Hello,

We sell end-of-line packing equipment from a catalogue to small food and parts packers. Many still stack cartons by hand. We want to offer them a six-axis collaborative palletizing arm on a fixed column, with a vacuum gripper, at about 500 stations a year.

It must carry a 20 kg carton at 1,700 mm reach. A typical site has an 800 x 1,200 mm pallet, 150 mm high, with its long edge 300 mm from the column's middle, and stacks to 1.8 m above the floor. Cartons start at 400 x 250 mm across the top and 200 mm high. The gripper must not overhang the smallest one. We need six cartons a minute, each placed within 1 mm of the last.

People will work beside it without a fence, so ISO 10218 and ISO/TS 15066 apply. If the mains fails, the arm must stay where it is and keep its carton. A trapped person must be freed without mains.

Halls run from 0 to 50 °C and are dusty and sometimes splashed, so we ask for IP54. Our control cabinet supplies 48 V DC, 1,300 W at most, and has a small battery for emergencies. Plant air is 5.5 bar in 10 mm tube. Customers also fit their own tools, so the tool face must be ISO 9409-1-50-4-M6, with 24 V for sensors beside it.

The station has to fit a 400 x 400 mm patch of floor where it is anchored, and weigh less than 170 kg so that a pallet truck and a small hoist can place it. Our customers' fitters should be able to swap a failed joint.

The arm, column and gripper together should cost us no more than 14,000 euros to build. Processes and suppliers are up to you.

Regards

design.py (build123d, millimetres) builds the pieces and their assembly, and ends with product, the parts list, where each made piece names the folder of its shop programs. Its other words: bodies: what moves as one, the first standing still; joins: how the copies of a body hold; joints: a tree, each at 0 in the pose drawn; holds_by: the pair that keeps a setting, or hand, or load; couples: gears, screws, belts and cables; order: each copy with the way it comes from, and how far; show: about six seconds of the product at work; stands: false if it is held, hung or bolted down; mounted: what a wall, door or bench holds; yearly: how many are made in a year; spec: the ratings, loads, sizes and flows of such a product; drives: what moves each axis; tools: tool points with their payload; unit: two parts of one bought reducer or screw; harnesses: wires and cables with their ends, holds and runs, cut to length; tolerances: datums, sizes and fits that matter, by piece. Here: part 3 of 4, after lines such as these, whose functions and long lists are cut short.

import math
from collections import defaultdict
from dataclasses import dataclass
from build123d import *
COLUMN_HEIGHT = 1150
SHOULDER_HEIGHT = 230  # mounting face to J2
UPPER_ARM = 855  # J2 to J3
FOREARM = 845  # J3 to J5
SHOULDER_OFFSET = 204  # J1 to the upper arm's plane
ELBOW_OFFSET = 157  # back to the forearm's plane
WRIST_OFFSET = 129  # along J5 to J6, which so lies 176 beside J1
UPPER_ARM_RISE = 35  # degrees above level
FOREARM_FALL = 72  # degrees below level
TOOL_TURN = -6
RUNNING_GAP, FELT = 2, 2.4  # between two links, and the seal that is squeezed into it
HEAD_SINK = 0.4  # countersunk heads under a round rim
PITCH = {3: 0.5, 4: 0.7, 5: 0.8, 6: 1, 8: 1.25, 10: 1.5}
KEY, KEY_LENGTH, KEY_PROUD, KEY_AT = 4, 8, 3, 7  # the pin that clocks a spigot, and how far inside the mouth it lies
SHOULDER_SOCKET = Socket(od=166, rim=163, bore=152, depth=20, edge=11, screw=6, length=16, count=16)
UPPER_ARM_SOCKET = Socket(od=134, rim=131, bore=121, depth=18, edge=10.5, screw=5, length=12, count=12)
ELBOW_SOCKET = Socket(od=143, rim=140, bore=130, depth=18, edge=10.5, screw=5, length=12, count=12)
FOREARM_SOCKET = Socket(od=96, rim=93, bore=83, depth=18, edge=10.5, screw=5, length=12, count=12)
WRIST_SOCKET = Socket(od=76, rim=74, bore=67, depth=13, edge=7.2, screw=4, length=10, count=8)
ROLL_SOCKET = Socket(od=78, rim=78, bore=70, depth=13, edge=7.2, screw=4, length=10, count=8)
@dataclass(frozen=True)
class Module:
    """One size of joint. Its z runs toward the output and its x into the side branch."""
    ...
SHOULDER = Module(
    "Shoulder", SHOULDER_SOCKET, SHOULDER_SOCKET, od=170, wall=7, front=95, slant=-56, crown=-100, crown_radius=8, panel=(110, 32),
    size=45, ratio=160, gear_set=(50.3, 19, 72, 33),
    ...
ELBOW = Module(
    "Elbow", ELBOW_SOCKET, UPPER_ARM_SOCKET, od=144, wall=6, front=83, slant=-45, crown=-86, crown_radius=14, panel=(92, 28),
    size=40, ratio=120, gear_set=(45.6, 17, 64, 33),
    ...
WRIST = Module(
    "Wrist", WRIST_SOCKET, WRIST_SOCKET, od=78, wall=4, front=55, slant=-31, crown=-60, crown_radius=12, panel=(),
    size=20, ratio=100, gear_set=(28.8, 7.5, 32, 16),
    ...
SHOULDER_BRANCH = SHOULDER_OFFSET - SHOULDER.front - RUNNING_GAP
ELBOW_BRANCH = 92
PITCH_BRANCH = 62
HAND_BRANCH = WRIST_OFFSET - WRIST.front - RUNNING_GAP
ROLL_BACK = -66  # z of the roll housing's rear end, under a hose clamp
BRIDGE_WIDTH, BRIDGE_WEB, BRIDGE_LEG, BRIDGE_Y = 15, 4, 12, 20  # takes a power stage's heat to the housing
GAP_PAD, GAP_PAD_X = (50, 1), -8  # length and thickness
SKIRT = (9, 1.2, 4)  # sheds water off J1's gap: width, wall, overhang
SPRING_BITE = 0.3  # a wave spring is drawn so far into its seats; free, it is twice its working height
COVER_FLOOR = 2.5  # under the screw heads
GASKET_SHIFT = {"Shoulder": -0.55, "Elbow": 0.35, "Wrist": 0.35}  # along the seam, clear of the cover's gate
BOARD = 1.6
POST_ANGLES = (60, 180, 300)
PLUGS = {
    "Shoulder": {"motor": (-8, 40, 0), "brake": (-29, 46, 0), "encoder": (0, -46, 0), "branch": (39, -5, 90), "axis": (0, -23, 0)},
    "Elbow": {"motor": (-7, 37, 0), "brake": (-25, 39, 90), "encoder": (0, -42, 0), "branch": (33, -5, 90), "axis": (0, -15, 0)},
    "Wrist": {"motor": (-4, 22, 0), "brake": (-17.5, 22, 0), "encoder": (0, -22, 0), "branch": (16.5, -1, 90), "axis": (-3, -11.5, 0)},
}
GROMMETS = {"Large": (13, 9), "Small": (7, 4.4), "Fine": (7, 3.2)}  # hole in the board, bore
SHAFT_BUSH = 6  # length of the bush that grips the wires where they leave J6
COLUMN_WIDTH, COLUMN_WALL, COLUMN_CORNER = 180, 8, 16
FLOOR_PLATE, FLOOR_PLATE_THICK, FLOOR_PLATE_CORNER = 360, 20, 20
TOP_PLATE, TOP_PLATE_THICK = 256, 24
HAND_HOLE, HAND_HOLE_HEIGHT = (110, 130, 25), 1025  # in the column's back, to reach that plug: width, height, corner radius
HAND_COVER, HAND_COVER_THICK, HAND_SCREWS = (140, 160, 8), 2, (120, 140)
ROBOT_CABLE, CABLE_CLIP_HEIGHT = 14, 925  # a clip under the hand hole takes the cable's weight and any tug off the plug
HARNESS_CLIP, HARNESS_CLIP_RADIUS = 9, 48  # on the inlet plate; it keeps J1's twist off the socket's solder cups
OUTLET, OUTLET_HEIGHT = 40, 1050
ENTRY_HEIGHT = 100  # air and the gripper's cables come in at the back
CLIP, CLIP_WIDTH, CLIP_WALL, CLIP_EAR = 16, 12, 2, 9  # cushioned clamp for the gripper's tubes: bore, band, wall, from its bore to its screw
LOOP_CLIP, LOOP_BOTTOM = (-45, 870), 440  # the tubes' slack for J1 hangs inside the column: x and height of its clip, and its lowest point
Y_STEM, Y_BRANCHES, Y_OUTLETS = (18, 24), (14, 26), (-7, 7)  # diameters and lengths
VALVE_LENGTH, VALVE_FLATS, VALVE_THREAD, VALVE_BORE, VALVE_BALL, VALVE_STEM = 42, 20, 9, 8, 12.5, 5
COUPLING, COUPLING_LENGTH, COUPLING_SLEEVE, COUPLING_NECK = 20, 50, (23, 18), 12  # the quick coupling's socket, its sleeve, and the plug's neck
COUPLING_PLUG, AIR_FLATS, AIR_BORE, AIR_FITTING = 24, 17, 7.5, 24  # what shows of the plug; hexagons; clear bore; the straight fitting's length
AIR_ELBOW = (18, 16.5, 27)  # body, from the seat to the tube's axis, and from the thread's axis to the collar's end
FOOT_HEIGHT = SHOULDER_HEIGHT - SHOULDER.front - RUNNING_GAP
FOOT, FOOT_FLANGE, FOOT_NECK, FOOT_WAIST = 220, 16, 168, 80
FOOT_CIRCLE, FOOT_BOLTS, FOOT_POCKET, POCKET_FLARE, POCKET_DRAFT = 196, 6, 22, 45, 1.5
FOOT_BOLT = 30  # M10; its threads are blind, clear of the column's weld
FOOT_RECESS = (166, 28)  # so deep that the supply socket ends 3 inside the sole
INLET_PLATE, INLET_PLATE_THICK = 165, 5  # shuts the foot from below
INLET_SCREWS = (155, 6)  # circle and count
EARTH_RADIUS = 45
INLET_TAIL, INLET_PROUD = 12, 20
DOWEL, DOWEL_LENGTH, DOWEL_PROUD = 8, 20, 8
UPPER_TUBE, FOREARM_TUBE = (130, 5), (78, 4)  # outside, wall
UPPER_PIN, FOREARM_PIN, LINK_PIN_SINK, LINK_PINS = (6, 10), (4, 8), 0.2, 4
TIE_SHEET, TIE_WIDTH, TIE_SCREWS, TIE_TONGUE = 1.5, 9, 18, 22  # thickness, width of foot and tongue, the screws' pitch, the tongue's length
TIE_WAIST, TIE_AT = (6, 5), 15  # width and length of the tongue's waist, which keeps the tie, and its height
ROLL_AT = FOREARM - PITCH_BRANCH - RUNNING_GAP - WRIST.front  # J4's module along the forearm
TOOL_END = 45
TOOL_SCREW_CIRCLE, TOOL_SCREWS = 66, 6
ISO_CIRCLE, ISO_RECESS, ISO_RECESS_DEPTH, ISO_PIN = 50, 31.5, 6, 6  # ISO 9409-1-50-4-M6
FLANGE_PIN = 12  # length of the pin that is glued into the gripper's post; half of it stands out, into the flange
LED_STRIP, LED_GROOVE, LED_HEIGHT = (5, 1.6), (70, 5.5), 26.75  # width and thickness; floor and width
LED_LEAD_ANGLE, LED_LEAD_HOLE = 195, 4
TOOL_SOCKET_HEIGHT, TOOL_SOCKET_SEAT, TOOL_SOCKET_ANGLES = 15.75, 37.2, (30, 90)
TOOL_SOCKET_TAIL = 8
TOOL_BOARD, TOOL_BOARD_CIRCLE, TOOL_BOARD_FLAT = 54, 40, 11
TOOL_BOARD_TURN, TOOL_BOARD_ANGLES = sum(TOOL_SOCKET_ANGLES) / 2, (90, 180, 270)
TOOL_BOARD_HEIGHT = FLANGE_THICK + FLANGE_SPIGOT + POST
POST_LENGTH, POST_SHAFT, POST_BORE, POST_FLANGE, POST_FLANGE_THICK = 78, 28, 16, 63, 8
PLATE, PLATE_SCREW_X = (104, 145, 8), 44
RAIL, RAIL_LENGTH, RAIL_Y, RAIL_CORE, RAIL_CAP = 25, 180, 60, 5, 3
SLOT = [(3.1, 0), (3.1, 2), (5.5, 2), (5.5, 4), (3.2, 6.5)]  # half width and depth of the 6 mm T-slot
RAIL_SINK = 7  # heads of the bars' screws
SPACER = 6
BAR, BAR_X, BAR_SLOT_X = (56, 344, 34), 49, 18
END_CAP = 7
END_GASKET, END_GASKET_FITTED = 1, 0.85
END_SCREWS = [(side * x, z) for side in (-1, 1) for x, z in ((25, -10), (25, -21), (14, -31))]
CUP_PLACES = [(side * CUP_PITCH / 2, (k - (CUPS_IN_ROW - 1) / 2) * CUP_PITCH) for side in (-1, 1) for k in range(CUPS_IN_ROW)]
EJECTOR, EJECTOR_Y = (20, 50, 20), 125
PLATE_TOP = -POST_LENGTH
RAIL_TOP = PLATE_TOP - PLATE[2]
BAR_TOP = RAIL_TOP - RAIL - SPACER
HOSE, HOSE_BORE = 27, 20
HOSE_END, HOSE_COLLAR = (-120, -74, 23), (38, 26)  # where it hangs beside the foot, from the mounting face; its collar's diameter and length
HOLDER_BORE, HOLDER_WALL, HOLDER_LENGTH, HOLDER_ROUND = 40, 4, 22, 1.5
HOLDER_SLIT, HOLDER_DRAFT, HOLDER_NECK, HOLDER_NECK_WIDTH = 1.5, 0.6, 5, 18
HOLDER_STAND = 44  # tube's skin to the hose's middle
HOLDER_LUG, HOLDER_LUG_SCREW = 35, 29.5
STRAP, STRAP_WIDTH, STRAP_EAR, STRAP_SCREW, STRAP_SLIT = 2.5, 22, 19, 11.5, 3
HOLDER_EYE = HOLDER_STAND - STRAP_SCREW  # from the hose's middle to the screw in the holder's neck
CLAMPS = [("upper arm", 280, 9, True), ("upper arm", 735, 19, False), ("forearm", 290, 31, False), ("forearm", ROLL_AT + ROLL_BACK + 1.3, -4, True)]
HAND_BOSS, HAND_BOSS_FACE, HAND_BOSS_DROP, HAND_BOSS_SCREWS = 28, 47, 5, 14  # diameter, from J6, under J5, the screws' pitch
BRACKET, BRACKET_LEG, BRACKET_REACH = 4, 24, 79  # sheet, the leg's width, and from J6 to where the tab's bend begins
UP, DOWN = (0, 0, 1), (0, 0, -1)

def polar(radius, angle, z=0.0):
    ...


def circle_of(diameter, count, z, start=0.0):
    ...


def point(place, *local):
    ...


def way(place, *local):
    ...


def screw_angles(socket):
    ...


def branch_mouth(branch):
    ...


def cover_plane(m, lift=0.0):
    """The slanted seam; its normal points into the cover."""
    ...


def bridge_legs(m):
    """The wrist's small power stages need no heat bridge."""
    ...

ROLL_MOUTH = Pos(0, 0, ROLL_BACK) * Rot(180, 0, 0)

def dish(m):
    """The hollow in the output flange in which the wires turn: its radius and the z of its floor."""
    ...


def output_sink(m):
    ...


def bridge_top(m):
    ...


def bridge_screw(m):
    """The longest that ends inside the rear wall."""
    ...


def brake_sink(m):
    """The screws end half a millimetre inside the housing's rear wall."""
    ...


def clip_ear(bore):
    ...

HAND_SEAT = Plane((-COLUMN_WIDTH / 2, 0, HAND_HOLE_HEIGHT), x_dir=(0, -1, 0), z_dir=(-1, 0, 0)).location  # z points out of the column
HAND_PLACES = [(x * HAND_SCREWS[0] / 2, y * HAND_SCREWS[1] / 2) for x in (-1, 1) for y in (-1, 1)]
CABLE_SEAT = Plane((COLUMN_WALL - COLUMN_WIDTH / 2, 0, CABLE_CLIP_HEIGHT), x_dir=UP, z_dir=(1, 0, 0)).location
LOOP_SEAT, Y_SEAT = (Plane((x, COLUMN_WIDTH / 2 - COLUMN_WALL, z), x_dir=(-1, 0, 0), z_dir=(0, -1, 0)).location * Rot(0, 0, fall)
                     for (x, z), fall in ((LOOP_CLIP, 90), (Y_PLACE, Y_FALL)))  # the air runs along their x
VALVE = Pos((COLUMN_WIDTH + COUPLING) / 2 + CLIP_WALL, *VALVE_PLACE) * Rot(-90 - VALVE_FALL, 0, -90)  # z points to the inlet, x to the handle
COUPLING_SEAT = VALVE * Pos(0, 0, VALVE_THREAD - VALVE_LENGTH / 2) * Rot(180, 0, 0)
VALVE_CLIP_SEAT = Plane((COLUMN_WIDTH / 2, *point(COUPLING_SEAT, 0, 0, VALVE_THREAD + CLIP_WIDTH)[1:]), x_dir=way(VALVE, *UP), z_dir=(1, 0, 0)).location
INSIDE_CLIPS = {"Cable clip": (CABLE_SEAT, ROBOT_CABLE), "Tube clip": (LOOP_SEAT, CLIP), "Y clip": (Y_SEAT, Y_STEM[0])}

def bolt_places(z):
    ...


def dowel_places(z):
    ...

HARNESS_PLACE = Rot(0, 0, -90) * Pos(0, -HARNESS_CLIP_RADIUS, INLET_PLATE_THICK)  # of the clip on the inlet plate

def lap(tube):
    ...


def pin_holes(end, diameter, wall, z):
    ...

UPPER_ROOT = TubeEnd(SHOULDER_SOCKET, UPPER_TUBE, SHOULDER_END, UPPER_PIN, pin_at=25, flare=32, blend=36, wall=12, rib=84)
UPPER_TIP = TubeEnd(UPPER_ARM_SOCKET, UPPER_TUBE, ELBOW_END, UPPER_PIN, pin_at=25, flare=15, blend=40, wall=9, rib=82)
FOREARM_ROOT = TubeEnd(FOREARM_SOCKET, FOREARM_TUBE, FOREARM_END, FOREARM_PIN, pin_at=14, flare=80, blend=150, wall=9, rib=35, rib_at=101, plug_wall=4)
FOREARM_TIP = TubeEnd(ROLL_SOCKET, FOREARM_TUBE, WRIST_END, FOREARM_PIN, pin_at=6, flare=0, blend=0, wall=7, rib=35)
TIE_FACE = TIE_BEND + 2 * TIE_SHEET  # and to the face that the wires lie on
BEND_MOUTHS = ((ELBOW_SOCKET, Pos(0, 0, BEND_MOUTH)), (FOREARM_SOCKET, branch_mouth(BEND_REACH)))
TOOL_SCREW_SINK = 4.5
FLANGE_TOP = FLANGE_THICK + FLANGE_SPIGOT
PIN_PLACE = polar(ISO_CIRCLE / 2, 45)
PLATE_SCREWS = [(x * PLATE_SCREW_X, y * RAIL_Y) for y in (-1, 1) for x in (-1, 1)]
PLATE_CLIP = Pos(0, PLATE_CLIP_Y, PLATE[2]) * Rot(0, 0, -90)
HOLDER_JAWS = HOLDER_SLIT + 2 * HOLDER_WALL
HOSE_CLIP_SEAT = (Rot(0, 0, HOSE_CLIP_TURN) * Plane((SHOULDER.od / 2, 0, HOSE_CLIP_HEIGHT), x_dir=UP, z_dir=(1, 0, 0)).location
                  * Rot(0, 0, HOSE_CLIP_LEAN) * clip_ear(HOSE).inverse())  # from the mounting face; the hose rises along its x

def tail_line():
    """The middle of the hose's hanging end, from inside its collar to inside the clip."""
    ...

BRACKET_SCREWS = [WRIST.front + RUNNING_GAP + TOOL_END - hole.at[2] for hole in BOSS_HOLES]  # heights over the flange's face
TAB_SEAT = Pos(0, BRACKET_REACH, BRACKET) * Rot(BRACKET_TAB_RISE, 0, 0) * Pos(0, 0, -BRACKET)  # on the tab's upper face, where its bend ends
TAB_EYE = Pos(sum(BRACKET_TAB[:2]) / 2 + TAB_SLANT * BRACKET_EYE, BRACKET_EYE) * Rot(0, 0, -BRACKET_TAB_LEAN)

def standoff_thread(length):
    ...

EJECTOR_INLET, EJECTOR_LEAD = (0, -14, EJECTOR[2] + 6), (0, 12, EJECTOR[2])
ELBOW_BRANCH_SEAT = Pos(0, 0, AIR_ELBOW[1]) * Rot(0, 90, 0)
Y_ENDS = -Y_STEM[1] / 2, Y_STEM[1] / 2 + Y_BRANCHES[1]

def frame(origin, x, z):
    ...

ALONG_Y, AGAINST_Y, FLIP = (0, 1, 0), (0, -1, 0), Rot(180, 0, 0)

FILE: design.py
MOUNT = Pos(0, 0, COLUMN_HEIGHT)
UPPER = MOUNT * Pos(0, SHOULDER_OFFSET, SHOULDER_HEIGHT) * Rot(0, -UPPER_ARM_RISE, 0)  # x along the link
FORE = UPPER * Pos(UPPER_ARM, -ELBOW_OFFSET, 0) * Rot(0, UPPER_ARM_RISE + FOREARM_FALL, 0)
J1 = frame(point(MOUNT, 0, 0, SHOULDER_HEIGHT), ALONG_Y, DOWN)
J2 = frame(UPPER.position, way(UPPER, 1, 0, 0), AGAINST_Y)
J3 = frame(point(UPPER, UPPER_ARM, 0, 0), way(UPPER, -1, 0, 0), AGAINST_Y)
BEND = frame(FORE.position, way(FORE, 1, 0, 0), ALONG_Y)
J4 = frame(point(FORE, ROLL_AT, 0, 0), ALONG_Y, way(FORE, 1, 0, 0))
J5 = frame(point(FORE, FOREARM, 0, 0), way(FORE, -1, 0, 0), ALONG_Y)
J6 = frame(point(FORE, FOREARM, WRIST_OFFSET, 0), AGAINST_Y, DOWN)
FLANGE = Pos(*point(J6, 0, 0, WRIST.front + RUNNING_GAP + TOOL_END))
TOOL = FLANGE * Rot(0, 0, TOOL_TURN)
LINKS = {"upper arm": (UPPER, UPPER_TUBE), "forearm": (FORE, FOREARM_TUBE)}


@dataclass(frozen=True)
class Joint:
    name: str
    module: Module
    place: Location
    housing: str
    carrier: str  # the link that the housing belongs to
    driven: str  # the link on the output flange
    mouth: Location  # the socket that takes the output flange
    speed: float
    limit: float
    drawn_at: float  # from the middle of its range


JOINTS = [
    Joint("J1", SHOULDER, J1, "Base housing", "shoulder", "base", MOUNT * Pos(0, 0, FOOT_HEIGHT), 120, 360, 0),
    Joint("J2", SHOULDER, J2, "Shoulder housing", "upper arm", "shoulder", J1 * branch_mouth(SHOULDER_BRANCH), 120, 360, UPPER_ARM_RISE - 90),
    Joint("J3", ELBOW, J3, "Elbow housing", "upper arm", "forearm", BEND * BEND_MOUTHS[0][1], 150, 165, -UPPER_ARM_RISE - FOREARM_FALL),
    Joint("J4", WRIST, J4, "Roll housing", "forearm", "wrist", J5 * branch_mouth(PITCH_BRANCH), 180, 360, 0),
    Joint("J5", WRIST, J5, "Pitch housing", "wrist", "hand", J6 * branch_mouth(HAND_BRANCH), 180, 360, 90 - FOREARM_FALL),
    Joint("J6", WRIST, J6, "Hand housing", "hand", "tool", TOOL * Pos(0, 0, TOOL_END), 180, 360, -TOOL_TURN),
]
CHAIN = ["base", "shoulder", "upper arm", "forearm", "wrist", "hand", "tool"]

# ---------------------------------------------------------------- copies, in the order in which they are fitted

PLACES, BODIES, JOINS, ORDER = defaultdict(list), defaultdict(list), [], []


def copy(piece, body, place):
    PLACES[piece].append(place)
    BODIES[body].append(f"{piece}-{len(PLACES[piece])}")
    return BODIES[body][-1]


def put(steps, names, side, travel):
    steps.append({"put": list(names), "from": side, "travel": travel})
    return names


def fit(steps, piece, body, place, travel, side=UP):
    """One copy, which comes from that side of its own frame."""
    return put(steps, [copy(piece, body, place)], way(place, *side), travel)[0]


def fit_all(steps, piece, body, places, travel):
    return put(steps, [copy(piece, body, place) for place in places], way(places[0], *UP), travel)


def fit_group(steps, name, own_steps, side, travel):
    steps.append({"group": name, "steps": own_steps})
    put(steps, ["@" + name], side, travel)


def close_socket(steps, socket, mouth, body, band=None):
    """Drives the radial screws, and stretches the band over them."""
    for angle in screw_angles(socket):
        head = mouth * Rot(0, 0, angle) * Pos(socket.rim / 2 - HEAD_SINK, 0, -socket.edge) * Rot(0, 90, 0)
        fit(steps, f"Rim screw M{socket.screw}, thread lock", body, head, socket.length + 4)
    if band:
        steps.append({"put": [copy(band, body, mouth)], "in_place": "opened"})


def press_key(steps, socket, mouth, body, spigot):
    place = mouth * Pos(socket.bore / 2 + KEY_PROUD - KEY_LENGTH, 0, -KEY_AT) * Rot(0, 90, 0)
    JOINS.append([fit(steps, "Clocking pin", body, place, KEY_LENGTH), spigot, "press"])


def cap(size, length):
    return f"Cap screw M{size}x{length}, thread lock"

def build_module(joint):
    """A servo module, built on the bench. Gives its steps and its copies by their roles."""
    m, at, fixed, driven, spun = joint.module, joint.place, joint.carrier, joint.driven, joint.name + " rotor"
    out = frame(at.position, way(joint.mouth, 1, 0, 0), way(at, *UP))
    shared, length, in_line = "Wrist" if m is WRIST else "Arm", m.nose - m.crown, joint.housing == "Roll housing"
    brake = "Base" if joint.name == "J1" else m.name
    steps, unit, spindle, output, drive, c = [], [], [], [], [], {}

    def bearing(steps, name, z, bodies, side):
        rings = put(steps, [copy(f"{shared} {name} {ring} ring", body, at * Pos(0, 0, z)) for ring, body in zip(("inner", "outer"), bodies)], way(at, *side), length)
        JOINS.append([rings[bodies.index(spun)], c["shaft"], "press"])

    c["gear"], c["flexspline"], c["cam"] = put(unit, [copy(f"{m.name} reducer housing", fixed, at), copy(f"{m.name} reducer output", driven, out),
                                                      copy(f"{m.name} wave generator", spun, at)], way(at, *UP), length)
    c["shaft"] = fit(spindle, f"{m.name} rotor shaft", spun, at, length)
    c["rotor"] = fit(spindle, f"{m.name} motor rotor", spun, at, length, DOWN)
    bearing(spindle, "tube bearing", m.tube_bearing_z, (driven, spun), UP)
    fit_group(unit, joint.name + " spindle", spindle, way(at, *DOWN), length)
    circle, count, size, long = m.input_screws
    fit_all(unit, cap(size, long), spun, [at * Pos(*p) * FLIP for p in circle_of(circle, count, m.hub)], length)
    bearing(unit, "bearing", m.rear_bearing, (spun, fixed), DOWN)  # an anvil through the reducer's bore backs the shaft's nose

    c["housing"] = fit(steps, joint.housing, fixed, at, length)
    c["stator"] = fit(steps, f"{m.name} motor stator", fixed, at, length)
    fit_group(steps, joint.name + " gear and rotor", unit, way(at, *UP), length)
    circle, count, size, long = m.gear_screws
    fit_all(steps, cap(size, long), fixed, [at * Pos(*p) for p in circle_of(circle, count, m.seat + m.gear_flange[1], 180 / count)], 40)
    fit(steps, f"{shared} wave spring", fixed, at * Pos(0, 0, m.wall_back - SPRING_BITE / 2), 90, DOWN)
    c["brake"], c["disc"] = put(steps, [copy(f"{brake} brake body", fixed, at), copy(f"{brake} brake disc", spun, at)], way(at, *DOWN), 90)
    circle, size, long = m.brake_screws
    fit_all(steps, cap(size, long), fixed, [at * Pos(*p) * FLIP for p in circle_of(circle, 3, m.brake_back + brake_sink(m))], 90)

    c["flange"] = fit(output, f"{m.name} output flange", driven, out, length)
    press_key(output, m.socket, joint.mouth, driven, c["flange"])
    c["tube"] = fit(output, f"{m.name} hollow shaft", driven, out, 30, DOWN)
    fit_group(steps, joint.name + " output", output, way(at, *UP), length)
    circle, count, size, long = m.output_screws
    fit_all(steps, cap(size, long), driven, [out * Pos(*p) for p in circle_of(circle, count, m.nose - output_sink(m))], 40)
    fit(steps, f"{m.name} gap seal", driven, out * Pos(0, 0, m.lip - FELT / 2), 30)

    motor_ring = fit(steps, f"{shared} motor encoder ring", spun, at * Pos(0, 0, m.ring_face), 70, DOWN)
    output_ring = fit(steps, f"{shared} output encoder ring", driven, out * Pos(0, 0, m.ring_face), 70, DOWN)
    fit_all(steps, "Board standoff", fixed, post_frames(joint, m.brake_back), 70)
    c["reader"] = fit(steps, f"{shared} encoder board", fixed, at * Pos(0, 0, m.reader_z) * FLIP, 70)
    fit_all(steps, "Board standoff", fixed, post_frames(joint, m.reader_z - BOARD), 70)
    if bridge_legs(m):
        bridge = fit(steps, f"{m.name} heat bridge", fixed, at, 70, DOWN)
        fit_all(steps, f"Bridge screw M4x{bridge_screw(m)}, thread lock", fixed, [at * Pos(*p, bridge_top(m) + HEAD_SINK) * FLIP for p in bridge_legs(m)], 70)
        JOINS.append([fit(steps, "Gap pad", fixed, at * Pos(GAP_PAD_X, BRIDGE_Y, m.board_z), 70, DOWN), bridge, "glue"])  # self-adhesive on one side
    c["board"] = fit(drive, f"{m.name} drive board", fixed, at * Pos(0, 0, m.board_z) * FLIP, 70)
    grommets = ("Fine", m.grommets[1]) if driven == "tool" else m.grommets  # the tool's wires are thinner
    for role, size, x in zip(("axis grommet", "branch grommet"), grommets, (0,) if in_line else (0, m.board[3])):
        c[role] = fit(drive, f"{size} split grommet", fixed, at * Pos(x, 0, m.board_z) * FLIP, 15)
    fit_group(steps, joint.name + " drive", drive, way(at, *DOWN), 70)
    on_top = "Board screw, thread lock" if in_line else f"{shared} cover standoff"
    c["posts"] = fit_all(steps, on_top, fixed, post_frames(joint, m.board_z - BOARD), 70)

    # The standoffs are set with thread lock. The code rings sit on shoulders in a weak retaining compound, and pull off cold for service.
    JOINS.extend([[c["stator"], c["housing"], "glue"], [c["rotor"], c["shaft"], "glue"], [c["tube"], c["flange"], "glue"],
                  [motor_ring, c["shaft"], "glue"], [output_ring, c["tube"], "glue"]])
    return steps, c


def post_frames(joint, z):
    return [joint.place * Rot(0, 0, a) * Pos(joint.module.post_circle / 2, 0, z) * FLIP for a in POST_ANGLES]


def mount_module(joint, mouth):
    steps, PARTS[joint.name] = build_module(joint)
    fit_group(ORDER, joint.name + " module", steps, way(mouth, *UP), 60)


def mount_link(name, body, ends, root_mouth, tip_mouth, bundle):
    """A jig holds both spigots in line and clocked while the epoxy cures; then the pins' holes are reamed through tube and plug together."""
    steps = []
    tube = fit(steps, f"{name} tube", body, root_mouth * Pos(0, 0, ends[0].length), 30)
    mouths = {f"{name} root": root_mouth, f"{name} tip": tip_mouth}
    for (piece, mouth), end in zip(mouths.items(), ends):
        JOINS.append([fit(steps, piece, body, mouth, lap(end.tube) + 10, DOWN), tube, "glue"])
    for (piece, mouth), end in zip(mouths.items(), ends):
        for hole in pin_holes(end, *end.tube, end.length + end.pin_at):  # set in the same epoxy, which seals them
            pin = fit(steps, f"{name} pin", body, mouth * frame(hole.at, UP, hole.along) * Pos(0, 0, LINK_PIN_SINK), 2 * end.pin[1], DOWN)
            JOINS.extend([[pin, tube, "press"], [pin, piece + "-1", "press"]])
        press_key(steps, end.socket, mouth, body, piece + "-1")
        seat = mouth * Pos(-end.tie_radius, 0, end.rib_at) * FLIP
        bracket = fit(steps, "Tie bracket", body, seat, end.rib_at + 30)
        LAST_SCREW[name] = fit_all(steps, cap(4, 8), body, [seat * Pos(0, side * TIE_SCREWS / 2, TIE_SHEET) for side in (-1, 1)], end.rib_at + 30)[-1]
        TIES[piece] = {"tie": bracket, "at": point(seat, TIE_FACE + GROMMETS[bundle][1] / 2 + 0.5, 0, TIE_AT), "along": way(LINKS[body][0], 1, 0, 0)}
    fit_group(ORDER, name, steps, way(root_mouth, *UP), 40)


def build_air_valve():
    """Shuts off the gripper's air within reach of the floor; parting the coupling behind it vents the tubes."""
    steps = []
    coupling = fit(steps, "Quick coupling", "base", COUPLING_SEAT, 20)
    JOINS.append([fit(steps, "Valve clip", "base", VALVE_CLIP_SEAT, 40, (1, 0, 0)), coupling, "clamp"])
    fit(steps, "Air fitting", "base", AIR_OUT, 20)
    put(steps, [copy("Air valve body", "base", VALVE), copy("Air valve handle", "air valve", VALVE)], way(VALVE, *UP), 20)
    fit(steps, "Air elbow", "base", AIR_IN, 20)
    fit_group(ORDER, "air fittings", steps, (1, 0, 0), 40)
    fit(ORDER, cap(5, 8), "base", VALVE_CLIP_SEAT * clip_ear(COUPLING) * Pos(0, 0, CLIP_WALL), 30)


def build_column():
    plate = fit(ORDER, "Floor plate", "base", Pos(0, 0, 0), 30)
    tube = fit(ORDER, "Column tube", "base", Pos(0, 0, FLOOR_PLATE_THICK), 30)
    top = fit(ORDER, "Top plate", "base", MOUNT * Pos(0, 0, -TOP_PLATE_THICK), 30)
    # 6 mm MAG fillets all round. The faced top plate is clamped to a flat jig and welded on opposite sides in turn, and stays flat within 0.2.
    JOINS.extend([[tube, plate, "weld"], [top, tube, "weld"]])
    for pin in fit_all(ORDER, "Foot dowel", "base", [MOUNT * Pos(*p) for p in dowel_places(DOWEL_PROUD - DOWEL_LENGTH)], 30):
        JOINS.append([pin, top, "press"])
    for side, z in ((1, OUTLET_HEIGHT), (-1, ENTRY_HEIGHT)):
        fit(ORDER, "Grommet", "base", Pos(side * COLUMN_WIDTH / 2, 0, z) * Rot(0, side * 90, 0), 20)
    for name, (seat, bore) in INSIDE_CLIPS.items():
        ear, off = seat * clip_ear(bore), way(seat, 0, 0, 20)
        by_hand_hole = [off, (0, -seat.position.Y - off[1], HAND_HOLE_HEIGHT - seat.position.Z), (-COLUMN_WIDTH, 0, 0)]
        if name == "Y clip":
            splitter = []
            JOINS.append([fit(splitter, "Y connector", "base", SPLITTER, 20), fit(splitter, name, "base", seat, 30, (-1, 0, 0)), "clamp"])
            ORDER.extend([{"group": "splitter", "steps": splitter}, {"put": ["@splitter"], "path": by_hand_hole}])
        else:
            ORDER.append({"put": [copy(name, "base", seat)], "path": by_hand_hole})
        fit(ORDER, "Clamp screw M5x20", "base", ear * Pos(0, 0, -COLUMN_WALL) * FLIP, 30)
        ORDER.append({"put": [copy("Clamp nut", "base", ear * Pos(0, 0, CLIP_WALL))], "path": by_hand_hole})
    build_air_valve()

    foot, inlet = [], []
    fit(foot, "Foot", "base", MOUNT, 30)
    fit(inlet, "Inlet plate", "base", INLET_SEAT, 30)
    fit(inlet, "Supply socket", "base", INLET, 30)
    fit(inlet, "Earth screw", "base", EARTH * Pos(0, 0, 0.8), 30)
    fit(inlet, "Harness clip", "base", HARNESS_SEAT, 30)
    fit(inlet, cap(4, 8), "base", HARNESS_SEAT * clip_ear(HARNESS_CLIP) * Pos(0, 0, CLIP_WALL), 30)
    fit_group(foot, "inlet", inlet, DOWN, 50)
    fit_all(foot, cap(4, 12), "base", [INLET_SEAT * Pos(*p) * FLIP for p in circle_of(*INLET_SCREWS, 0)], 50)
    fit_group(ORDER, "foot", foot, UP, 30)
    fit_all(ORDER, cap(10, FOOT_BOLT), "base", [MOUNT * Pos(*p) for p in bolt_places(FOOT_FLANGE)], 160)
    fit(ORDER, "Hand hole cover", "base", HAND_SEAT, 20)
    fit_all(ORDER, "Hand hole screw, nylon patch", "base", [HAND_SEAT * Pos(*at, HAND_COVER_THICK) for at in HAND_PLACES], 20)


def build_tool_end():
    steps, lid = [], []
    housing = fit(steps, "Tool housing", "tool", TOOL, 50)
    strip = copy("LED strip", "tool", TOOL * Rot(0, 0, LED_LEAD_ANGLE - 5) * Pos(0, 0, LED_HEIGHT))
    steps.append({"put": [strip], "in_place": "opened"})
    JOINS.append([strip, housing, "glue"])
    JOINS.append([fit(steps, "Light ring", "tool", TOOL, 30), housing, "glue"])  # clear silicone, which also seals it
    for port in TOOL_SOCKETS:
        fit(steps, "Tool socket", "tool", port, 20)
    fit(lid, "Tool flange", "tool", TOOL, 30)
    posts = [TOOL * Pos(*polar(TOOL_BOARD_CIRCLE / 2, TOOL_BOARD_TURN + a)) for a in TOOL_BOARD_ANGLES]
    fit_all(lid, "Board standoff", "tool", [p * Pos(0, 0, FLANGE_TOP) for p in posts], 20)
    fit(lid, "Tool board", "tool", TOOL_BOARD_PLACE, 20)
    fit_all(lid, "Board screw, thread lock", "tool", [p * Pos(0, 0, TOOL_BOARD_HEIGHT + BOARD) for p in posts], 20)
    fit_group(steps, "tool flange", lid, DOWN, 40)
    fit_all(steps, cap(4, 12), "tool", [TOOL * Pos(*p) * FLIP for p in circle_of(TOOL_SCREW_CIRCLE, TOOL_SCREWS, TOOL_SCREW_SINK)], 30)
    fit_group(ORDER, "tool end", steps, DOWN, 40)


def build_arm():
    j1, j2, j3, j4, j5, j6 = JOINTS
    for joint in (j1, j2):
        mount_module(joint, joint.mouth)
        close_socket(ORDER, SHOULDER_SOCKET, joint.mouth, joint.driven, "Seam band")
        if joint is j1:
            skirt = copy("Base skirt", j1.carrier, J1 * Pos(0, 0, SHOULDER.front + SKIRT[2]))
            ORDER.append({"put": [skirt], "in_place": "opened"})
            JOINS.append([skirt, PARTS["J1"]["housing"], "press"])  # stretched on
    root, tip = J2 * branch_mouth(SHOULDER_BRANCH), J3 * branch_mouth(ELBOW_BRANCH)
    mount_link("Upper arm", "upper arm", (UPPER_ROOT, UPPER_TIP), root, tip, "Large")
    close_socket(ORDER, SHOULDER_SOCKET, root, "upper arm", "Shoulder band")
    mount_module(j3, tip * FLIP)
    close_socket(ORDER, UPPER_ARM_SOCKET, tip, "upper arm", "Upper arm band")
    fit(ORDER, "Elbow bend", "forearm", BEND, 40, DOWN)
    close_socket(ORDER, ELBOW_SOCKET, j3.mouth, "forearm", "Elbow band")
    root, tip = BEND * BEND_MOUTHS[1][1], J4 * ROLL_MOUTH
    mount_link("Forearm", "forearm", (FOREARM_ROOT, FOREARM_TIP), root, tip, "Small")
    close_socket(ORDER, FOREARM_SOCKET, root, "forearm", "Forearm band")
    mount_module(j4, tip * FLIP)
    close_socket(ORDER, ROLL_SOCKET, tip, "forearm")
    for joint, before, band in ((j5, j4, "Roll band"), (j6, j5, "Wrist band")):
        mount_module(joint, before.mouth * FLIP)
        close_socket(ORDER, WRIST_SOCKET, before.mouth, before.driven, band)
    JOINS.append([fit(ORDER, "Shaft bush", "tool", BUSH, 20), PARTS["J6"]["tube"], "press"])
    build_tool_end()
    close_socket(ORDER, WRIST_SOCKET, j6.mouth, "tool", "Wrist band")
    for joint in (j1, j2, j3, j5, j6):
        m = joint.module
        gasket = copy(f"{m.name} cover gasket", joint.carrier, joint.place * cover_plane(m).location * Pos(GASKET_SHIFT[m.name], 0, 0))
        put(ORDER, [gasket], way(joint.place, *DOWN), 90)
        JOINS.append([gasket, PARTS[joint.name]["housing"], "glue"])  # self-adhesive on one side
        fit(ORDER, f"{m.name} cover", joint.carrier, joint.place, 90, DOWN)
        fit_all(ORDER, "Cover screw, nylon patch", joint.carrier, post_frames(joint, m.post_top - COVER_FLOOR), 30)


def build_bar(steps, name, at, side):
    own = []
    fit(own, "Vacuum bar", "tool", at, 30)
    for y in (-1, 1):
        for x in (-1, 1):
            fit(own, "Slot nut", "tool", at * Pos(x * BAR_SLOT_X, y * RAIL_Y, -SLOT[1][1]), BAR[1] / 2, (0, y, 0))
    for turn in (0, 180):
        end = at * Rot(0, 0, turn) * Pos(0, -BAR[1] / 2, 0) * Rot(90, 0, 0)
        fit(own, "Bar gasket", "tool", end, 20)
        fit(own, "Bar end cap", "tool", end * Pos(0, 0, END_GASKET_FITTED), 20)
        fit_all(own, "End cap screw, thread lock", "tool", [end * Pos(*p, END_GASKET_FITTED + END_CAP) for p in END_SCREWS], 30)
    cups = [at * Pos(*p, -BAR[2]) for p in CUP_PLACES]
    put(own, [copy("Cup nipple", "tool", p) for p in cups] + [copy("Suction cup", "tool", p) for p in cups], DOWN, 20)
    fit(own, "Ejector", "tool", at * Pos(0, EJECTOR_Y, 0), 20)
    fit_all(own, "Bar spacer", "tool", [at * Pos(0, y * RAIL_Y, 0) for y in (-1, 1)], 20)
    fit_group(steps, name, own, DOWN, 30)
    for y in (-1, 1):
        screws = [copy(cap(5, 30), "tool", at * Pos(x * BAR_SLOT_X, y * RAIL_Y, SPACER + RAIL - RAIL_SINK)) for x in (-1, 1)]
        steps.append({"put": screws, "path": [(0, 0, 50), way(at, 150 * side, 0, 0)]})


def build_gripper():
    own = []
    post = fit(own, "Gripper post", "tool", TOOL, 30)
    JOINS.append([fit(own, "Flange pin", "tool", TOOL * Pos(*PIN_PLACE[:2], -FLANGE_PIN / 2), 20), post, "glue"])  # retaining compound
    fit_group(ORDER, "pinned post", own, DOWN, 30)
    for x, y, z in circle_of(ISO_CIRCLE, 4, -POST_FLANGE_THICK):
        ORDER.append({"put": [copy(cap(6, 16), "tool", TOOL * Pos(x, y, z) * FLIP)], "path": [(0, 0, -25), way(TOOL, 4 * x, 4 * y, 0)]})
    steps = []
    fit(steps, "Cross plate", "tool", TOOL * Pos(0, 0, RAIL_TOP), 30)
    for y in (-1, 1):
        at, own = TOOL * Pos(0, y * RAIL_Y, RAIL_TOP - RAIL / 2), []
        fit(own, "Cross rail", "tool", at, 30)
        for x in (-1, 1):
            fit(own, "Slot nut", "tool", at * Pos(x * PLATE_SCREW_X, 0, RAIL / 2 - SLOT[1][1]) * Rot(0, 0, -90), 70, (0, x, 0))
            end = at * Pos(x * RAIL_LENGTH / 2, 0, 0) * Rot(0, 90 * x, 0)
            fit(own, "Rail cap", "tool", end, 20)
            fit(own, "Rail cap screw, thread lock", "tool", end * Pos(0, 0, RAIL_CAP), 20)
        fit_group(steps, "near rail" if y < 0 else "far rail", own, DOWN, 30)
    fit_all(steps, cap(5, 14), "tool", [TOOL * Pos(*p, PLATE_TOP) for p in PLATE_SCREWS], 30)
    fit_group(ORDER, "gripper frame", steps, DOWN, 30)
    fit_all(ORDER, cap(6, 16), "tool", [TOOL * Pos(*p) * FLIP for p in circle_of(ISO_CIRCLE, 4, RAIL_TOP, 45)], 60)
    for name, at, side in zip(("left bar", "right bar"), BARS, (-1, 1)):
        build_bar(ORDER, name, at, side)


def bolt_across(body, at, grip):
    """An M5 screw and its lock nut, along x of that frame."""
    fit(ORDER, f"Clamp screw M5x{16 if grip[1] - grip[0] < 10 else 20}", body, at * Pos(grip[1], 0, 0) * Rot(0, 90, 0), 30)
    fit(ORDER, "Clamp nut", body, at * Pos(grip[0], 0, 0) * Rot(0, -90, 0) * Rot(0, 0, 30), 15)


def clamp_frame(link, along, turn):
    """y runs along the link and z toward the hose."""
    return LINKS[link][0] * Pos(along, 0, 0) * Rot(turn, 0, 0) * Rot(0, 0, -90)


def close_holder(body, holder, name, grips):
    if grips:
        JOINS.append([name, fit(ORDER, "Hose bush", body, holder * Rot(90, 0, 0), 30), "clamp"])
    bolt_across(body, holder * Pos(0, 0, HOLDER_LUG_SCREW), (-HOLDER_JAWS / 2, HOLDER_JAWS / 2))


def build_dress():
    ear = STRAP_SLIT / 2 + STRAP
    for (link, along, turn, grips), holder in zip(CLAMPS, HOLDERS):
        at, radius = clamp_frame(link, along, turn), LINKS[link][1][0] / 2
        straps = [fit(ORDER, f"{link.capitalize()} clamp strap", link, at * Rot(0, a, 0), radius + 10, (1, 0, 0)) for a in (0, 180)]
        name = fit(ORDER, "Hose holder", link, holder, 30)
        for a, seat in ((0, ear + HOLDER_NECK), (180, ear)):
            bolt_across(link, at * Rot(0, a, 0) * Pos(0, 0, radius + STRAP_SCREW), (-ear, seat))
        gripped = "Roll housing-1" if along > ROLL_AT + ROLL_BACK and link == "forearm" else f"{link.capitalize()} tube-1"
        JOINS.extend([strap, gripped, "clamp"] for strap in straps)
        close_holder(link, holder, name, grips)

    fit(ORDER, "Hose bracket", "hand", FLANGE, 30, ALONG_Y)
    fit_all(ORDER, cap(5, 14), "hand", [FLANGE * Pos(0, HAND_BOSS_FACE + BRACKET, z) * Rot(-90, 0, 0) for z in BRACKET_SCREWS], 30)
    name = fit(ORDER, "Hose holder", "hand", HOLDERS[-1], 40)
    bolt_across("hand", HOLDERS[-1] * Pos(0, 0, -HOLDER_EYE), (-HOLDER_NECK / 2 - BRACKET, HOLDER_NECK / 2))
    close_holder("hand", HOLDERS[-1], name, True)
    fit(ORDER, "Tube clip", "tool", PLATE_CLIP_SEAT, 20)
    fit(ORDER, cap(5, 8), "tool", PLATE_CLIP_SEAT * clip_ear(CLIP) * Pos(0, 0, CLIP_WALL), 20)

    steps, seat = [], MOUNT * HOSE_CLIP_SEAT
    tail = fit(steps, "Hose tail", "shoulder", MOUNT, 30)
    JOINS.append([fit(steps, "Hose collar", "shoulder", MOUNT * Pos(*HOSE_END), 30, DOWN), tail, "clamp"])
    JOINS.append([fit(steps, "Hose clip", "shoulder", seat, 30, (1, 0, 0)), tail, "clamp"])
    fit_group(ORDER, "hose end", steps, way(seat, *UP), 40)
    fit(ORDER, cap(5, 8), "shoulder", seat * clip_ear(HOSE) * Pos(0, 0, CLIP_WALL), 30)


AIR_IN = VALVE * Pos(0, 0, VALVE_LENGTH / 2)
AIR_OUT = COUPLING_SEAT * Pos(0, 0, COUPLING_LENGTH + COUPLING_PLUG)
AIR_MOUTHS = AIR_IN * ELBOW_BRANCH_SEAT * Pos(0, 0, AIR_ELBOW[2]), AIR_OUT * Pos(0, 0, AIR_FITTING)
SPLITTER = Y_SEAT * frame((0, 0, Y_STEM[0] / 2 + CLIP_WALL), ALONG_Y, (1, 0, 0))
PLATE_CLIP_SEAT = TOOL * Pos(0, 0, RAIL_TOP) * PLATE_CLIP
INLET_SEAT = MOUNT * Pos(0, 0, FOOT_RECESS[1] - INLET_PLATE_THICK)
INLET = INLET_SEAT * FLIP
HARNESS_SEAT = INLET_SEAT * HARNESS_PLACE
EARTH = INLET_SEAT * Pos(EARTH_RADIUS, 0, INLET_PLATE_THICK)
BUSH = J6 * Pos(0, 0, dish(WRIST)[1] - 1)
TOOL_SOCKETS = [TOOL * Rot(0, 0, a) * Pos(TOOL_SOCKET_SEAT, 0, TOOL_SOCKET_HEIGHT) * Rot(0, 90, 0) for a in TOOL_SOCKET_ANGLES]
TOOL_BOARD_PLACE = TOOL * Pos(0, 0, TOOL_BOARD_HEIGHT) * Rot(0, 0, TOOL_BOARD_TURN)
BARS = [TOOL * Pos(x * BAR_X, 0, BAR_TOP) for x in (-1, 1)]
HOLDER_BESIDE = STRAP_SLIT / 2 + STRAP + HOLDER_NECK / 2
HOLDERS = [clamp_frame(link, along, turn) * Pos(HOLDER_BESIDE, 0, LINKS[link][1][0] / 2 + HOLDER_STAND) for link, along, turn, _ in CLAMPS] + [
    FLANGE * TAB_SEAT * TAB_EYE * frame((HOLDER_EYE, 0, HOLDER_NECK / 2), UP, (1, 0, 0))]
PARTS, TIES, LAST_SCREW = {}, {}, {}

build_column()
build_arm()
build_gripper()
build_dress()

# ---------------------------------------------------------------- wiring
# Rails, from the control cabinet up the column to the M23 socket under the foot:
#   +48V, 27 A behind the cabinet's electronic breaker, feeds the six bridges and the tool board. The cabinet's braking chopper stays on
#     the arm's side of its contactor. Where the wires get thinner, a 6 A slow fuse on the elbow's board makes +48V_WRIST.
#   +48V_STOP, behind a 2 A fuse, feeds the brake coils (1.5 A to pull in) and each drive board's +12V (gate drivers), +5V (encoder
#     board, 0.15 A) and +3V3 (0.3 A in all). The bridges cannot feed back into it.
#   The stop circuit opens both rails: the gates go off and the springs close the brakes, even while a motor is generating. To free
#     a trapped person, a hold-to-run button feeds +48V_STOP alone from the cabinet's battery, and the pendant opens one brake at a time.
#   GND is the return of both; PE ends on the inlet plate's earth screw. The tool board makes +24V, 1 A, and +3V3.
# Bus: from board to board through the hollow shafts, as loose fine wires that bear each joint's whole turn. CANH and CANL are one twisted
#   pair, terminated on the tool board. Each pole has seven AWG20 as far as the elbow (3.9 A on each 5 A Micro-Fit contact), two AWG24
#   beyond, and two AWG26 through J6. The planner keeps the sum of all axes within 1,240 W.
# Each joint: motor on J3 of its drive board (about 0.17 N m an ampere: 35, 20 or 4.8 A at its rating), brake on J4, both encoders on J5.
#   A brake pulls in at 48 V and is then held at half that by its switch's duty, on 4.4, 3.4 or 1.7 W.
# Tool sockets: 24 V, one sinking output and one input for a PNP sensor each, on J2 and J3 of the tool board; the light ring's LED strip on its J4.
# Gripper: valves and vacuum switches are wired to the cabinet, and the ejectors take plant air, through the column and the corrugated hose.

ARM_BUS = [*["+48V"] * 7, "+48V_STOP", "CANH", *["GND"] * 7, None, "CANL"]
WRIST_BUS = ["+48V", "+48V", "GND", "GND", "+48V_STOP", "CANH", "CANL"]
BUS_COLOURS = {"+48V": "red", "GND": "black", "+48V_STOP": "orange", "CANH": "yellow", "CANL": "green"}
INLET_PINS = {"+48V": 1, "PE": 2, "GND": 3, "+48V_STOP": 5, "CANH": 7, "CANL": 8}
ARM_AMPS, WRIST_AMPS, STOP_AMPS = 27, 6, 2
PORT_PINS = [("+24V", "brown"), ("OUT{}", "white"), ("GND", "blue"), ("IN{}", "black")]  # M8, four poles, IEC 61076-2-104 and 60947-5-2
MOTOR_LEADS = {"Shoulder": ("UVWUVW", "AWG12", 17.5), "Elbow": ("UUVVWW", "AWG16", 10), "Wrist": ("UUVVWW", "AWG24", 2.4)}
PHASE_COLOURS = {"U": "brown", "V": "black", "W": "grey"}
ARCHES = {  # how high above the drive board each run turns down into its plug
    "Shoulder": {"motor": 40, "brake": 16, "encoder": 12, "branch": 33, "axis": 33},
    "Elbow": {"motor": 25, "brake": 16, "encoder": 12, "branch": 29, "axis": 19},
    "Wrist": {"motor": 13, "brake": 13, "encoder": 11, "branch": 15.5, "axis": 15.5},
}
LENGTHS = {  # free lengths
    "Shoulder motor": 107, "Shoulder brake": 61, "Shoulder encoder": 40, "Shoulder branch": 61, "Shoulder axis": 60,
    "Elbow motor": 84, "Elbow brake": 56, "Elbow encoder": 36, "Elbow branch": 52, "Elbow axis": 36,
    "Wrist motor": 55, "Wrist brake": 40, "Wrist encoder": 30, "Wrist branch": 28, "Wrist axis": 28,
    "Robot cable": 940, "Plug": 185, "Inlet": 140, "Earth": 80, "Supply": 315, "J1 to J2": 245, "J2 to root": 85, "Upper arm": 650, "Tip to J3": 75,
    "J3 to root": 376, "Forearm": 474, "Tip to J4": 90, "J4 to J5": 161, "J5 to J6": 169, "J6 shaft": 118, "J6 to tool": 10, "Tool port": 28,
    "Ring": 22, "Valve cables": 1010, "Branch 1": 135, "Branch 2": 130, "Column loop": 1900, "Hose tail": 217, "Shoulder loop": 990, "Elbow loop": 1515,
    "Wrist loop": 1030, "Post loop": 500, "Air": 145, "Valve": 140, "Air feed": 1330, "Air return": 470,
}


def over_board(joint, x, y, height):
    return point(joint.place, x, y, joint.module.board_z - BOARD - height)


def arch(joint, plug, x, y):
    """Points of a half circle from a plug to where its wires pass the board."""
    start, end = Vector(PLUGS[joint.module.name][plug][:2]), Vector(x, y)
    radius = (end - start).length / 2
    return [over_board(joint, *tuple(start + (end - start) * (1 - cos) / 2)[:2], ARCHES[joint.module.name][plug] - radius * (1 - sin))
            for cos, sin, _ in (polar(1, a) for a in (45, 90, 135))]


def socket_of(joint, plug):
    return {"board": PARTS[joint.name]["board"], "ref": f"J{1 + ['branch', 'axis', 'motor', 'brake', 'encoder'].index(plug)}"}


def module_harnesses(joint):
    m, at, c = joint.module, joint.place, PARTS[joint.name]
    plugs, back, (phases, gauge, amps) = PLUGS[m.name], way(at, *DOWN), MOTOR_LEADS[m.name]
    lead, beside, behind = m.lead_radius - 0.5, m.board[1] + m.lead_hole * 0.4, -m.board[2] - 3
    coil = (-m.lead_hole - 2, m.brake[0] / 2 - (2.2 if m is WRIST else 5))
    brake_x = max(plugs["brake"][0], -0.22 * m.board[0])

    def harness(name, far, points, wires, **more):
        return {"name": f"{joint.name} {name}", "after": c["posts"][-1], "ends": {"drive": {**socket_of(joint, name), **more}, name: far},
                "runs": [{"via": ["drive", LENGTHS[f"{m.name} {name}"], *points, name], "dressed": True}],
                "wires": [[net, f"drive.{pin}", f"{name}.{pin}", *rest] for pin, (net, *rest) in enumerate(wires, 1)]}

    def leads(unit, place, pitch):
        return {"on": unit, "by": "lead", "at": point(at, *place), "out": back, "row": way(at, 1, 0, 0), "pitch": pitch}

    return [
        harness("motor", leads(c["stator"], (0, lead, m.wall_front + 1), m.lead_hole / 8),
                [*arch(joint, "motor", plugs["motor"][0] / 2, beside), over_board(joint, plugs["motor"][0] / 2, beside, -1), point(at, 0, lead, m.wall_back - 2)],
                [(f"PHASE_{p}", f"{gauge} PTFE {PHASE_COLOURS[p]}", amps) for p in phases], fitted_in_place=True),
        harness("brake", leads(c["brake"], (*coil, m.brake_back), 1), [*arch(joint, "brake", brake_x, beside), over_board(joint, brake_x, beside, -1)],
                [(net, f"AWG26 PTFE {colour}", round(48 / m.brake[2], 2)) for net, colour in (("+48V_STOP", "orange"), ("BRAKE", "blue"))]),
        harness("encoder", {"board": c["reader"], "ref": "J1", "after": c["reader"]}, [*arch(joint, "encoder", 0, behind), over_board(joint, 0, behind, -1)],
                [(net, f"AWG30 PTFE {colour}", 0.15) for net, colour in (("+5V", "red"), ("GND", "black"), ("MA", "white"), ("SLO", "blue"))]),
    ]


def bus_wires(nets, amps, first_pins=None, fine="AWG24"):
    wires = []
    for pin, net in ((pin, net) for pin, net in enumerate(nets, 1) if net):
        pole, kind = net in ("+48V", "GND"), "silicone twisted pair" if net in ("CANH", "CANL") else "silicone"
        gauge, load = "AWG20" if pole and nets is ARM_BUS else fine, amps / nets.count(net) if pole else STOP_AMPS if net == "+48V_STOP" else 0.05
        wires.append([net, f"from.{first_pins[net] if first_pins else pin}", f"to.{pin}", f"{gauge} {kind} {BUS_COLOURS[net]}", round(load, 2)])
    return wires


def clipped(clip, seat, bore):
    return {"by": clip, "at": point(seat, 0, 0, bore / 2 + CLIP_WALL), "along": way(seat, 1, 0, 0)}

def bus_end(harness, name, joint, plug, **when):
    """A plug on a drive board, and the short run from it to the grommet that takes the twist off it."""
    x = joint.module.board[3] * (plug == "branch")
    harness["ends"][name] = {**socket_of(joint, plug), "fitted_in_place": True, "keyed": "like bus sockets on one board are wired alike", **when}
    harness["holds"][name + " grommet"] = {"by": PARTS[joint.name][plug + " grommet"], "at": over_board(joint, x, 0, -BOARD / 2), "along": way(joint.place, *UP), **when}
    harness["runs"].append({"via": [name, LENGTHS[f"{joint.module.name} {plug}"], *arch(joint, plug, x, 0), name + " grommet"], "dressed": True})


def bus(name, after, wires, via, ends=(), holds=()):
    """Braid covers the wires along a link; they lie loose where a joint twists them."""
    runs = [via]
    if "root" in via:
        root, tip = via.index("root"), via.index("tip")
        runs = [via[:root + 1], {"via": via[root:tip + 1], "cover": "braid"}, via[tip:]]
    return {"name": name, "after": after, "wires": wires, "ends": dict(ends), "holds": dict(holds), "runs": runs}


def through_shaft(joint):
    return [point(joint.place, 0, 0, z) for z in (joint.module.wall_front, joint.module.face)]


def through_branch(joint):
    return point(joint.place, joint.module.cup + 6, 0, joint.module.wall_back + 2)


def bus_harnesses():
    j1, j2, j3, j4, j5, j6 = JOINTS
    last = {joint.name: PARTS[joint.name]["posts"][-1] for joint in JOINTS}
    inlet = {"on": "Supply socket-1", "by": "solder", "at": point(INLET, 0, 0, -INLET_TAIL), "out": way(INLET, *DOWN), "row": way(INLET, 0, 1, 0), "pitch": 2.4}
    earth = {"on": "Earth screw-1", "by": "ring M4", "at": tuple(EARTH.position), "out": ALONG_Y, "row": UP}
    supply = bus("Supply", "@inlet", bus_wires(ARM_BUS, ARM_AMPS, INLET_PINS) + [["PE", f"from.{INLET_PINS['PE']}", "earth.1", "2.5 mm2 green-yellow"]],
                 ["from", LENGTHS["Inlet"], point(INLET_SEAT, -10, 22, 48), point(INLET_SEAT, -38, 38, 22), "foot",
                  LENGTHS["Supply"], point(INLET_SEAT, -30, -38, 22), point(INLET_SEAT, -2, -18, 52), *through_shaft(j1)[::-1], "to grommet"],
                 {"from": inlet, "earth": earth}, {"foot": clipped("Harness clip-1", HARNESS_SEAT, HARNESS_CLIP)})
    supply["runs"].append(["from", LENGTHS["Earth"], "earth"])
    bus_end(supply, "to", j1, "axis", after="@J1 module")

    shoulder = bus("J1 to J2", "@J2 module", bus_wires(ARM_BUS, ARM_AMPS), ["from grommet", LENGTHS["J1 to J2"], through_branch(j1), *through_shaft(j2)[::-1], "to grommet"])
    bus_end(shoulder, "from", j1, "branch")
    bus_end(shoulder, "to", j2, "axis")

    upper = bus("J2 to J3", LAST_SCREW["Upper arm"], bus_wires(ARM_BUS, ARM_AMPS),
                ["from grommet", LENGTHS["J2 to root"], through_branch(j2), "root", LENGTHS["Upper arm"], "tip", LENGTHS["Tip to J3"], through_branch(j3), "to grommet"],
                holds={"root": TIES["Upper arm root"], "tip": TIES["Upper arm tip"]})
    bus_end(upper, "from", j2, "branch", after="@Upper arm")
    bus_end(upper, "to", j3, "branch", after="@J3 module")

    fore = bus("J3 to J4", LAST_SCREW["Forearm"], [["+48V_WRIST>+48V" if net == "+48V" else net, *rest] for net, *rest in bus_wires(WRIST_BUS, WRIST_AMPS)],
               ["from grommet", LENGTHS["J3 to root"], *through_shaft(j3), point(BEND, 20, 0, 12), "root", LENGTHS["Forearm"], "tip", LENGTHS["Tip to J4"], "to"],
               {"to": socket_of(j4, "branch")}, {"root": TIES["Forearm root"], "tip": TIES["Forearm tip"]})
    bus_end(fore, "from", j3, "axis", after="@Forearm")

    wrists = []
    for near, far in ((j4, j5), (j5, j6)):
        name = f"{near.name} to {far.name}"
        wrists.append(bus(name, last[near.name], bus_wires(WRIST_BUS, WRIST_AMPS), ["from grommet", LENGTHS[name], *through_shaft(near), through_branch(far), "to grommet"]))
        bus_end(wrists[-1], "from", near, "axis")
        bus_end(wrists[-1], "to", far, "branch", after=f"@{far.name} module")

    bush = {"by": "Shaft bush-1", "at": point(BUSH, 0, 0, -SHAFT_BUSH / 2), "along": way(BUSH, *UP), "after": "@tool end"}
    tool = bus("J6 to tool", "@tool flange", [wire for wire in bus_wires(WRIST_BUS, 0.6, fine="AWG26") if wire[0] != "+48V_STOP"],
               ["from grommet", LENGTHS["J6 shaft"], through_shaft(j6)[0], "bush", LENGTHS["J6 to tool"], "to"],
               {"to": {"board": "Tool board-1", "ref": "J1"}}, {"bush": bush})
    bus_end(tool, "from", j6, "axis", after="@tool end")
    return [supply, shoulder, upper, fore, *wrists, tool]


def port_harness(k, socket):
    nets = [(net.format(k), colour) for net, colour in PORT_PINS]
    return {"name": f"Tool port {k}", "after": "@tool flange", "runs": [["board", LENGTHS["Tool port"], "socket"]],
            "ends": {"board": {"board": "Tool board-1", "ref": f"J{k + 1}", "keyed": "each lead reaches its own socket only"},
                     "socket": {"on": f"Tool socket-{k}", "by": "lead", "at": point(socket, 0, 0, -TOOL_SOCKET_TAIL), "out": way(socket, *DOWN),
                                "row": way(socket, 0, 1, 0), "pitch": 1.2}},
            "wires": [[net, f"board.{pin}", f"socket.{pin}", f"AWG28 PTFE {colour}", 0.5] for pin, (net, colour) in enumerate(nets, 1)]}


def ring_harness():
    lead = TOOL * Rot(0, 0, LED_LEAD_ANGLE) * Pos(LED_GROOVE[0] / 2, 0, LED_HEIGHT)
    return {"name": "Light ring", "after": "@tool flange", "runs": [["board", LENGTHS["Ring"], "strip"]],
            "ends": {"board": {"board": "Tool board-1", "ref": "J4", "fitted_in_place": True},
                     "strip": {"on": "LED strip-1", "by": "lead", "at": tuple(lead.position), "out": way(lead, -1, 0, 0), "row": way(lead, 0, 1, 0), "pitch": 1}},
            "wires": [["+24V", "board.1", "strip.1", "AWG30 PTFE red", 0.04], ["RING", "board.2", "strip.2", "AWG30 PTFE black", 0.04]]}


# ---------------------------------------------------------------- hoses outside

def beside_column(x, y, drop):
    return x, y, OUTLET_HEIGHT - drop


def from_outside(y, z):
    """An end behind the column, and the way from it through the entry and up."""
    z += ENTRY_HEIGHT
    return {"by": "open", "at": (-COLUMN_WIDTH / 2 - 20, y, z), "out": (1, 0, 0)}, [(-60, y, z + 4), (0, 4 * y, z + 120)]


def push_in(fitting, at, side=UP):
    return {"on": fitting, "by": "fitting", "at": tuple(at.position), "out": way(at, *side)}


def led(place, *points):
    return [point(place, *p) for p in points]


def dress_pack():
    """Two air tubes and two valve cables, from inside the column through the corrugated hose to the ejectors.

    They follow every joint's whole range. J1 draws its slack out of the column, J2 and the wrist each have a loop, which stands out on the arm's
    far side, the elbow draws hose through its two open holders, and J6 winds the bare tubes round the post. At the ends of the
    full turns the hose bends too tightly, so safety-rated limits must stop each joint before that."""
    bushed = [k for k, clamp in enumerate(CLAMPS, 1) if clamp[3]] + [len(HOLDERS)]
    holds = {f"holder {k}": {"by": f"Hose bush-{n}", "at": tuple(HOLDERS[k - 1].position), "along": way(HOLDERS[k - 1], *ALONG_Y)} for n, k in enumerate(bushed, 1)}
    holds |= {"column": clipped("Tube clip-1", LOOP_SEAT, CLIP), "shoulder": clipped("Hose clip-1", MOUNT * HOSE_CLIP_SEAT, HOSE),
              "collar": {"by": "Hose collar-1", "at": point(MOUNT * Pos(*HOSE_END), 0, 0, 3 - HOSE_COLLAR[1] / 2), "along": UP},
              "plate": clipped("Tube clip-2", PLATE_CLIP_SEAT, CLIP)}
    cabinet, rise = from_outside(8, -8)
    ends, cables, tail = {"cabinet": cabinet}, [], tail_line()
    through = [led(holder, (0, -HOLDER_LENGTH, 0), (0, HOLDER_LENGTH, 0)) for holder in HOLDERS]
    runs = [["cabinet", LENGTHS["Valve cables"], *rise, (-70, 40, 500), (-65, 25, 890), (-55, 45, 935), "column"],
            {"cover": "ties", "via": [
                "column", LENGTHS["Column loop"], (-45, 55, LOOP_BOTTOM + 70), (0, 0, LOOP_BOTTOM), (45, -45, LOOP_BOTTOM + 70),
                *[beside_column(*p) for p in ((35, -15, 150), (45, -4, 30), (85, -6, 2), (112, -25, 35), (118, -80, 100), (85, -135, 150), (20, -165, 165),
                                              (-50, -175, 140), (-120, -175, 85), (-150, -135, 15), (-122, -82, -50))], "collar"]},
            ["collar", LENGTHS["Hose tail"], *led(MOUNT, *[tail @ (k / 4) for k in (1, 2, 3)]), "shoulder"],
            {"cover": f"conduit {HOSE_BORE}", "via": [
                "shoulder", LENGTHS["Shoulder loop"],
                *led(MOUNT, (-150, 95, 255), (-205, 190, 260), (-240, 290, 280), (-215, 380, 330), (-140, 400, 390), (-60, 350, 425), (15, 270, 435), (100, 200, 445)),
                "holder 1", LENGTHS["Elbow loop"], *led(UPPER, (485, -10, 85), (575, -20, 85)), *through[1],
                *led(FORE, (-110, 85, -35), (-135, 10, 35), (-90, -75, 70), (0, -100, 80), (110, -85, 75), (215, -60, 70)), *through[2], point(FORE, 500, -25, 72),
                "holder 4", LENGTHS["Wrist loop"],
                *led(FLANGE, (40, -55, 225), (15, 80, 220), (-25, 210, 210), (-65, 335, 200), (-65, 430, 175), (10, 405, 130), (65, 295, 100), (75, 175, 80)), "holder 5"]},
            {"cover": "ties", "via": ["holder 5", LENGTHS["Post loop"], *led(TOOL, (45, 50, -22), (60, -20, -25), (65, -80, -45), (30, -10, -58), (6, 34, -60)), "plate"]}]
    for k, (bar, x) in enumerate(zip(BARS, Y_OUTLETS), 1):
        at = bar * Pos(0, EJECTOR_Y, 0)
        ends[f"branch {k}"] = push_in("Y connector-1", SPLITTER * Pos(x, 0, Y_ENDS[1]))
        ends[f"air {k}"] = push_in(f"Ejector-{k}", at * Pos(*EJECTOR_INLET))
        ends[f"valve {k}"] = {"on": f"Ejector-{k}", "by": "M8 4", "at": point(at, *EJECTOR_LEAD), "out": UP, "row": ALONG_Y, "keyed": "by a number sleeve"}
        runs += [[f"branch {k}", LENGTHS[f"Branch {k}"], "column"], ["plate", LENGTHS["Air"], f"air {k}"], ["plate", LENGTHS["Valve"], f"valve {k}"]]
        cores = [[net, str(4 * k + pin - 4), str(pin), colour, 0.1] for pin, (net, colour) in
                 enumerate((("+24V IO", "brown"), (f"VALVE{k}", "white"), ("0V IO", "blue"), (f"VACUUM{k}", "black")), 1)]
        cables += [{"kind": "blue PU hose 8x5.5", "d": 8, "from": f"branch {k}", "to": f"air {k}"},
                   {"kind": "4x0.25 robot cable", "d": 4.8, "from": "cabinet", "to": f"valve {k}", "cores": cores}]
    return {"name": "Dress pack", "ends": ends, "holds": holds, "runs": runs, "cables": cables}


def air_hoses():
    """Plant air at 5.5 bar comes up the column and out to the valve, and goes back in to the Y."""
    plant, rise = from_outside(-9, -5)
    ways = {"Air feed": (plant, rise, [(20, -30, 80), (86, 6, -4), (118, 35, 45), (108, 70, 130)], push_in("Air elbow-1", AIR_MOUTHS[0])),
            "Air return": (push_in("Air fitting-1", AIR_MOUTHS[1]), [], [(104, -120, 180), (106, -105, 120), (108, -30, 55), (88, 0, 10), (62, 35, -15)],
                           push_in("Y connector-1", SPLITTER * Pos(0, 0, Y_ENDS[0]), DOWN))}
    return [{"name": name, "ends": {"from": start, "to": end}, "runs": [["from", LENGTHS[name], *low, *[beside_column(*p) for p in high], "to"]],
             "cables": [{"kind": "black PU hose 10x7", "d": 10, "from": "from", "to": "to"}]} for name, (start, low, high, end) in ways.items()]


def robot_cable():
    """The cabinet's cable comes up inside the column to a clip. Its plug is screwed on through the hand hole, with the arm bolted down."""
    cabinet, rise = from_outside(0, 8)
    plug = {"on": "Supply socket-1", "by": "M23 8", "at": point(INLET, 0, 0, INLET_PROUD), "out": DOWN, "row": ALONG_Y, "mm2": 6}
    return {"name": "Robot cable", "after": f"{cap(10, FOOT_BOLT)}-{FOOT_BOLTS}", "ends": {"cabinet": cabinet, "plug": plug},
            "holds": {"clip": clipped("Cable clip-1", CABLE_SEAT, ROBOT_CABLE)},
            "runs": [["cabinet", LENGTHS["Robot cable"], rise[0], (-20, 0, ENTRY_HEIGHT + 90), beside_column(-65, 0, 300), "clip", LENGTHS["Plug"], "plug"]],
            "cables": [{"kind": "3x6 + 2x2x0.5 screened twisted pair cable", "d": ROBOT_CABLE, "from": "cabinet", "to": "plug", "amps": ARM_AMPS}]}


HARNESSES = [*[harness for joint in JOINTS for harness in module_harnesses(joint)], *bus_harnesses(),
             *[port_harness(k, socket) for k, socket in enumerate(TOOL_SOCKETS, 1)], ring_harness(), robot_cable(), dress_pack(), *air_hoses()]

# ---------------------------------------------------------------- pieces: made or bought

WHITE, WHITE_PLASTIC, BLUE, GREY, SILVER = "#f0f0ee paint", "#f0f0ee plastic", "#2a3a8c plastic", "#6b707a paint", "#cfd1d4 anodised aluminium"
# The castings come from the foundry heat-treated to T6.
A356, AL6061, AL6063, S235 = "aluminium A356", "aluminium 6061-T6", "aluminium 6063-T6", "mild steel S235"


def made(material, finish, *names, folder=None):
    return {name: {"folder": folder or name.lower().replace(" ", "_"), "material": material, "finish": finish} for name in names}


def bought(name, material, finish, grams, threads=(), **more):
    return {"bought": name, "material": material, "finish": finish, "grams": grams, **({"threads": list(threads)} if threads else {}), **more}


def thread(male, size, start, end):
    major, pitch = size[:2] if isinstance(size, tuple) else (size, PITCH[size])
    return {"male": male, "d": major, "pitch": pitch, "from": (0, 0, start), "to": (0, 0, end)}


def threads_of(holes):
    return [{"male": False, "d": h.tap, "pitch": h.pitch, "from": h.at, "to": tuple(Vector(h.at) + Vector(h.along) * h.thread)} for h in holes]


def bought_standoff(length, grams):
    return bought(f"male-female hexagon standoff M3 x {length} + 6, 5.5 across flats, brass", "brass", "brass", grams,
                  [thread(True, 3, -0.75, -6), thread(False, 3, length, length - standoff_thread(length))])
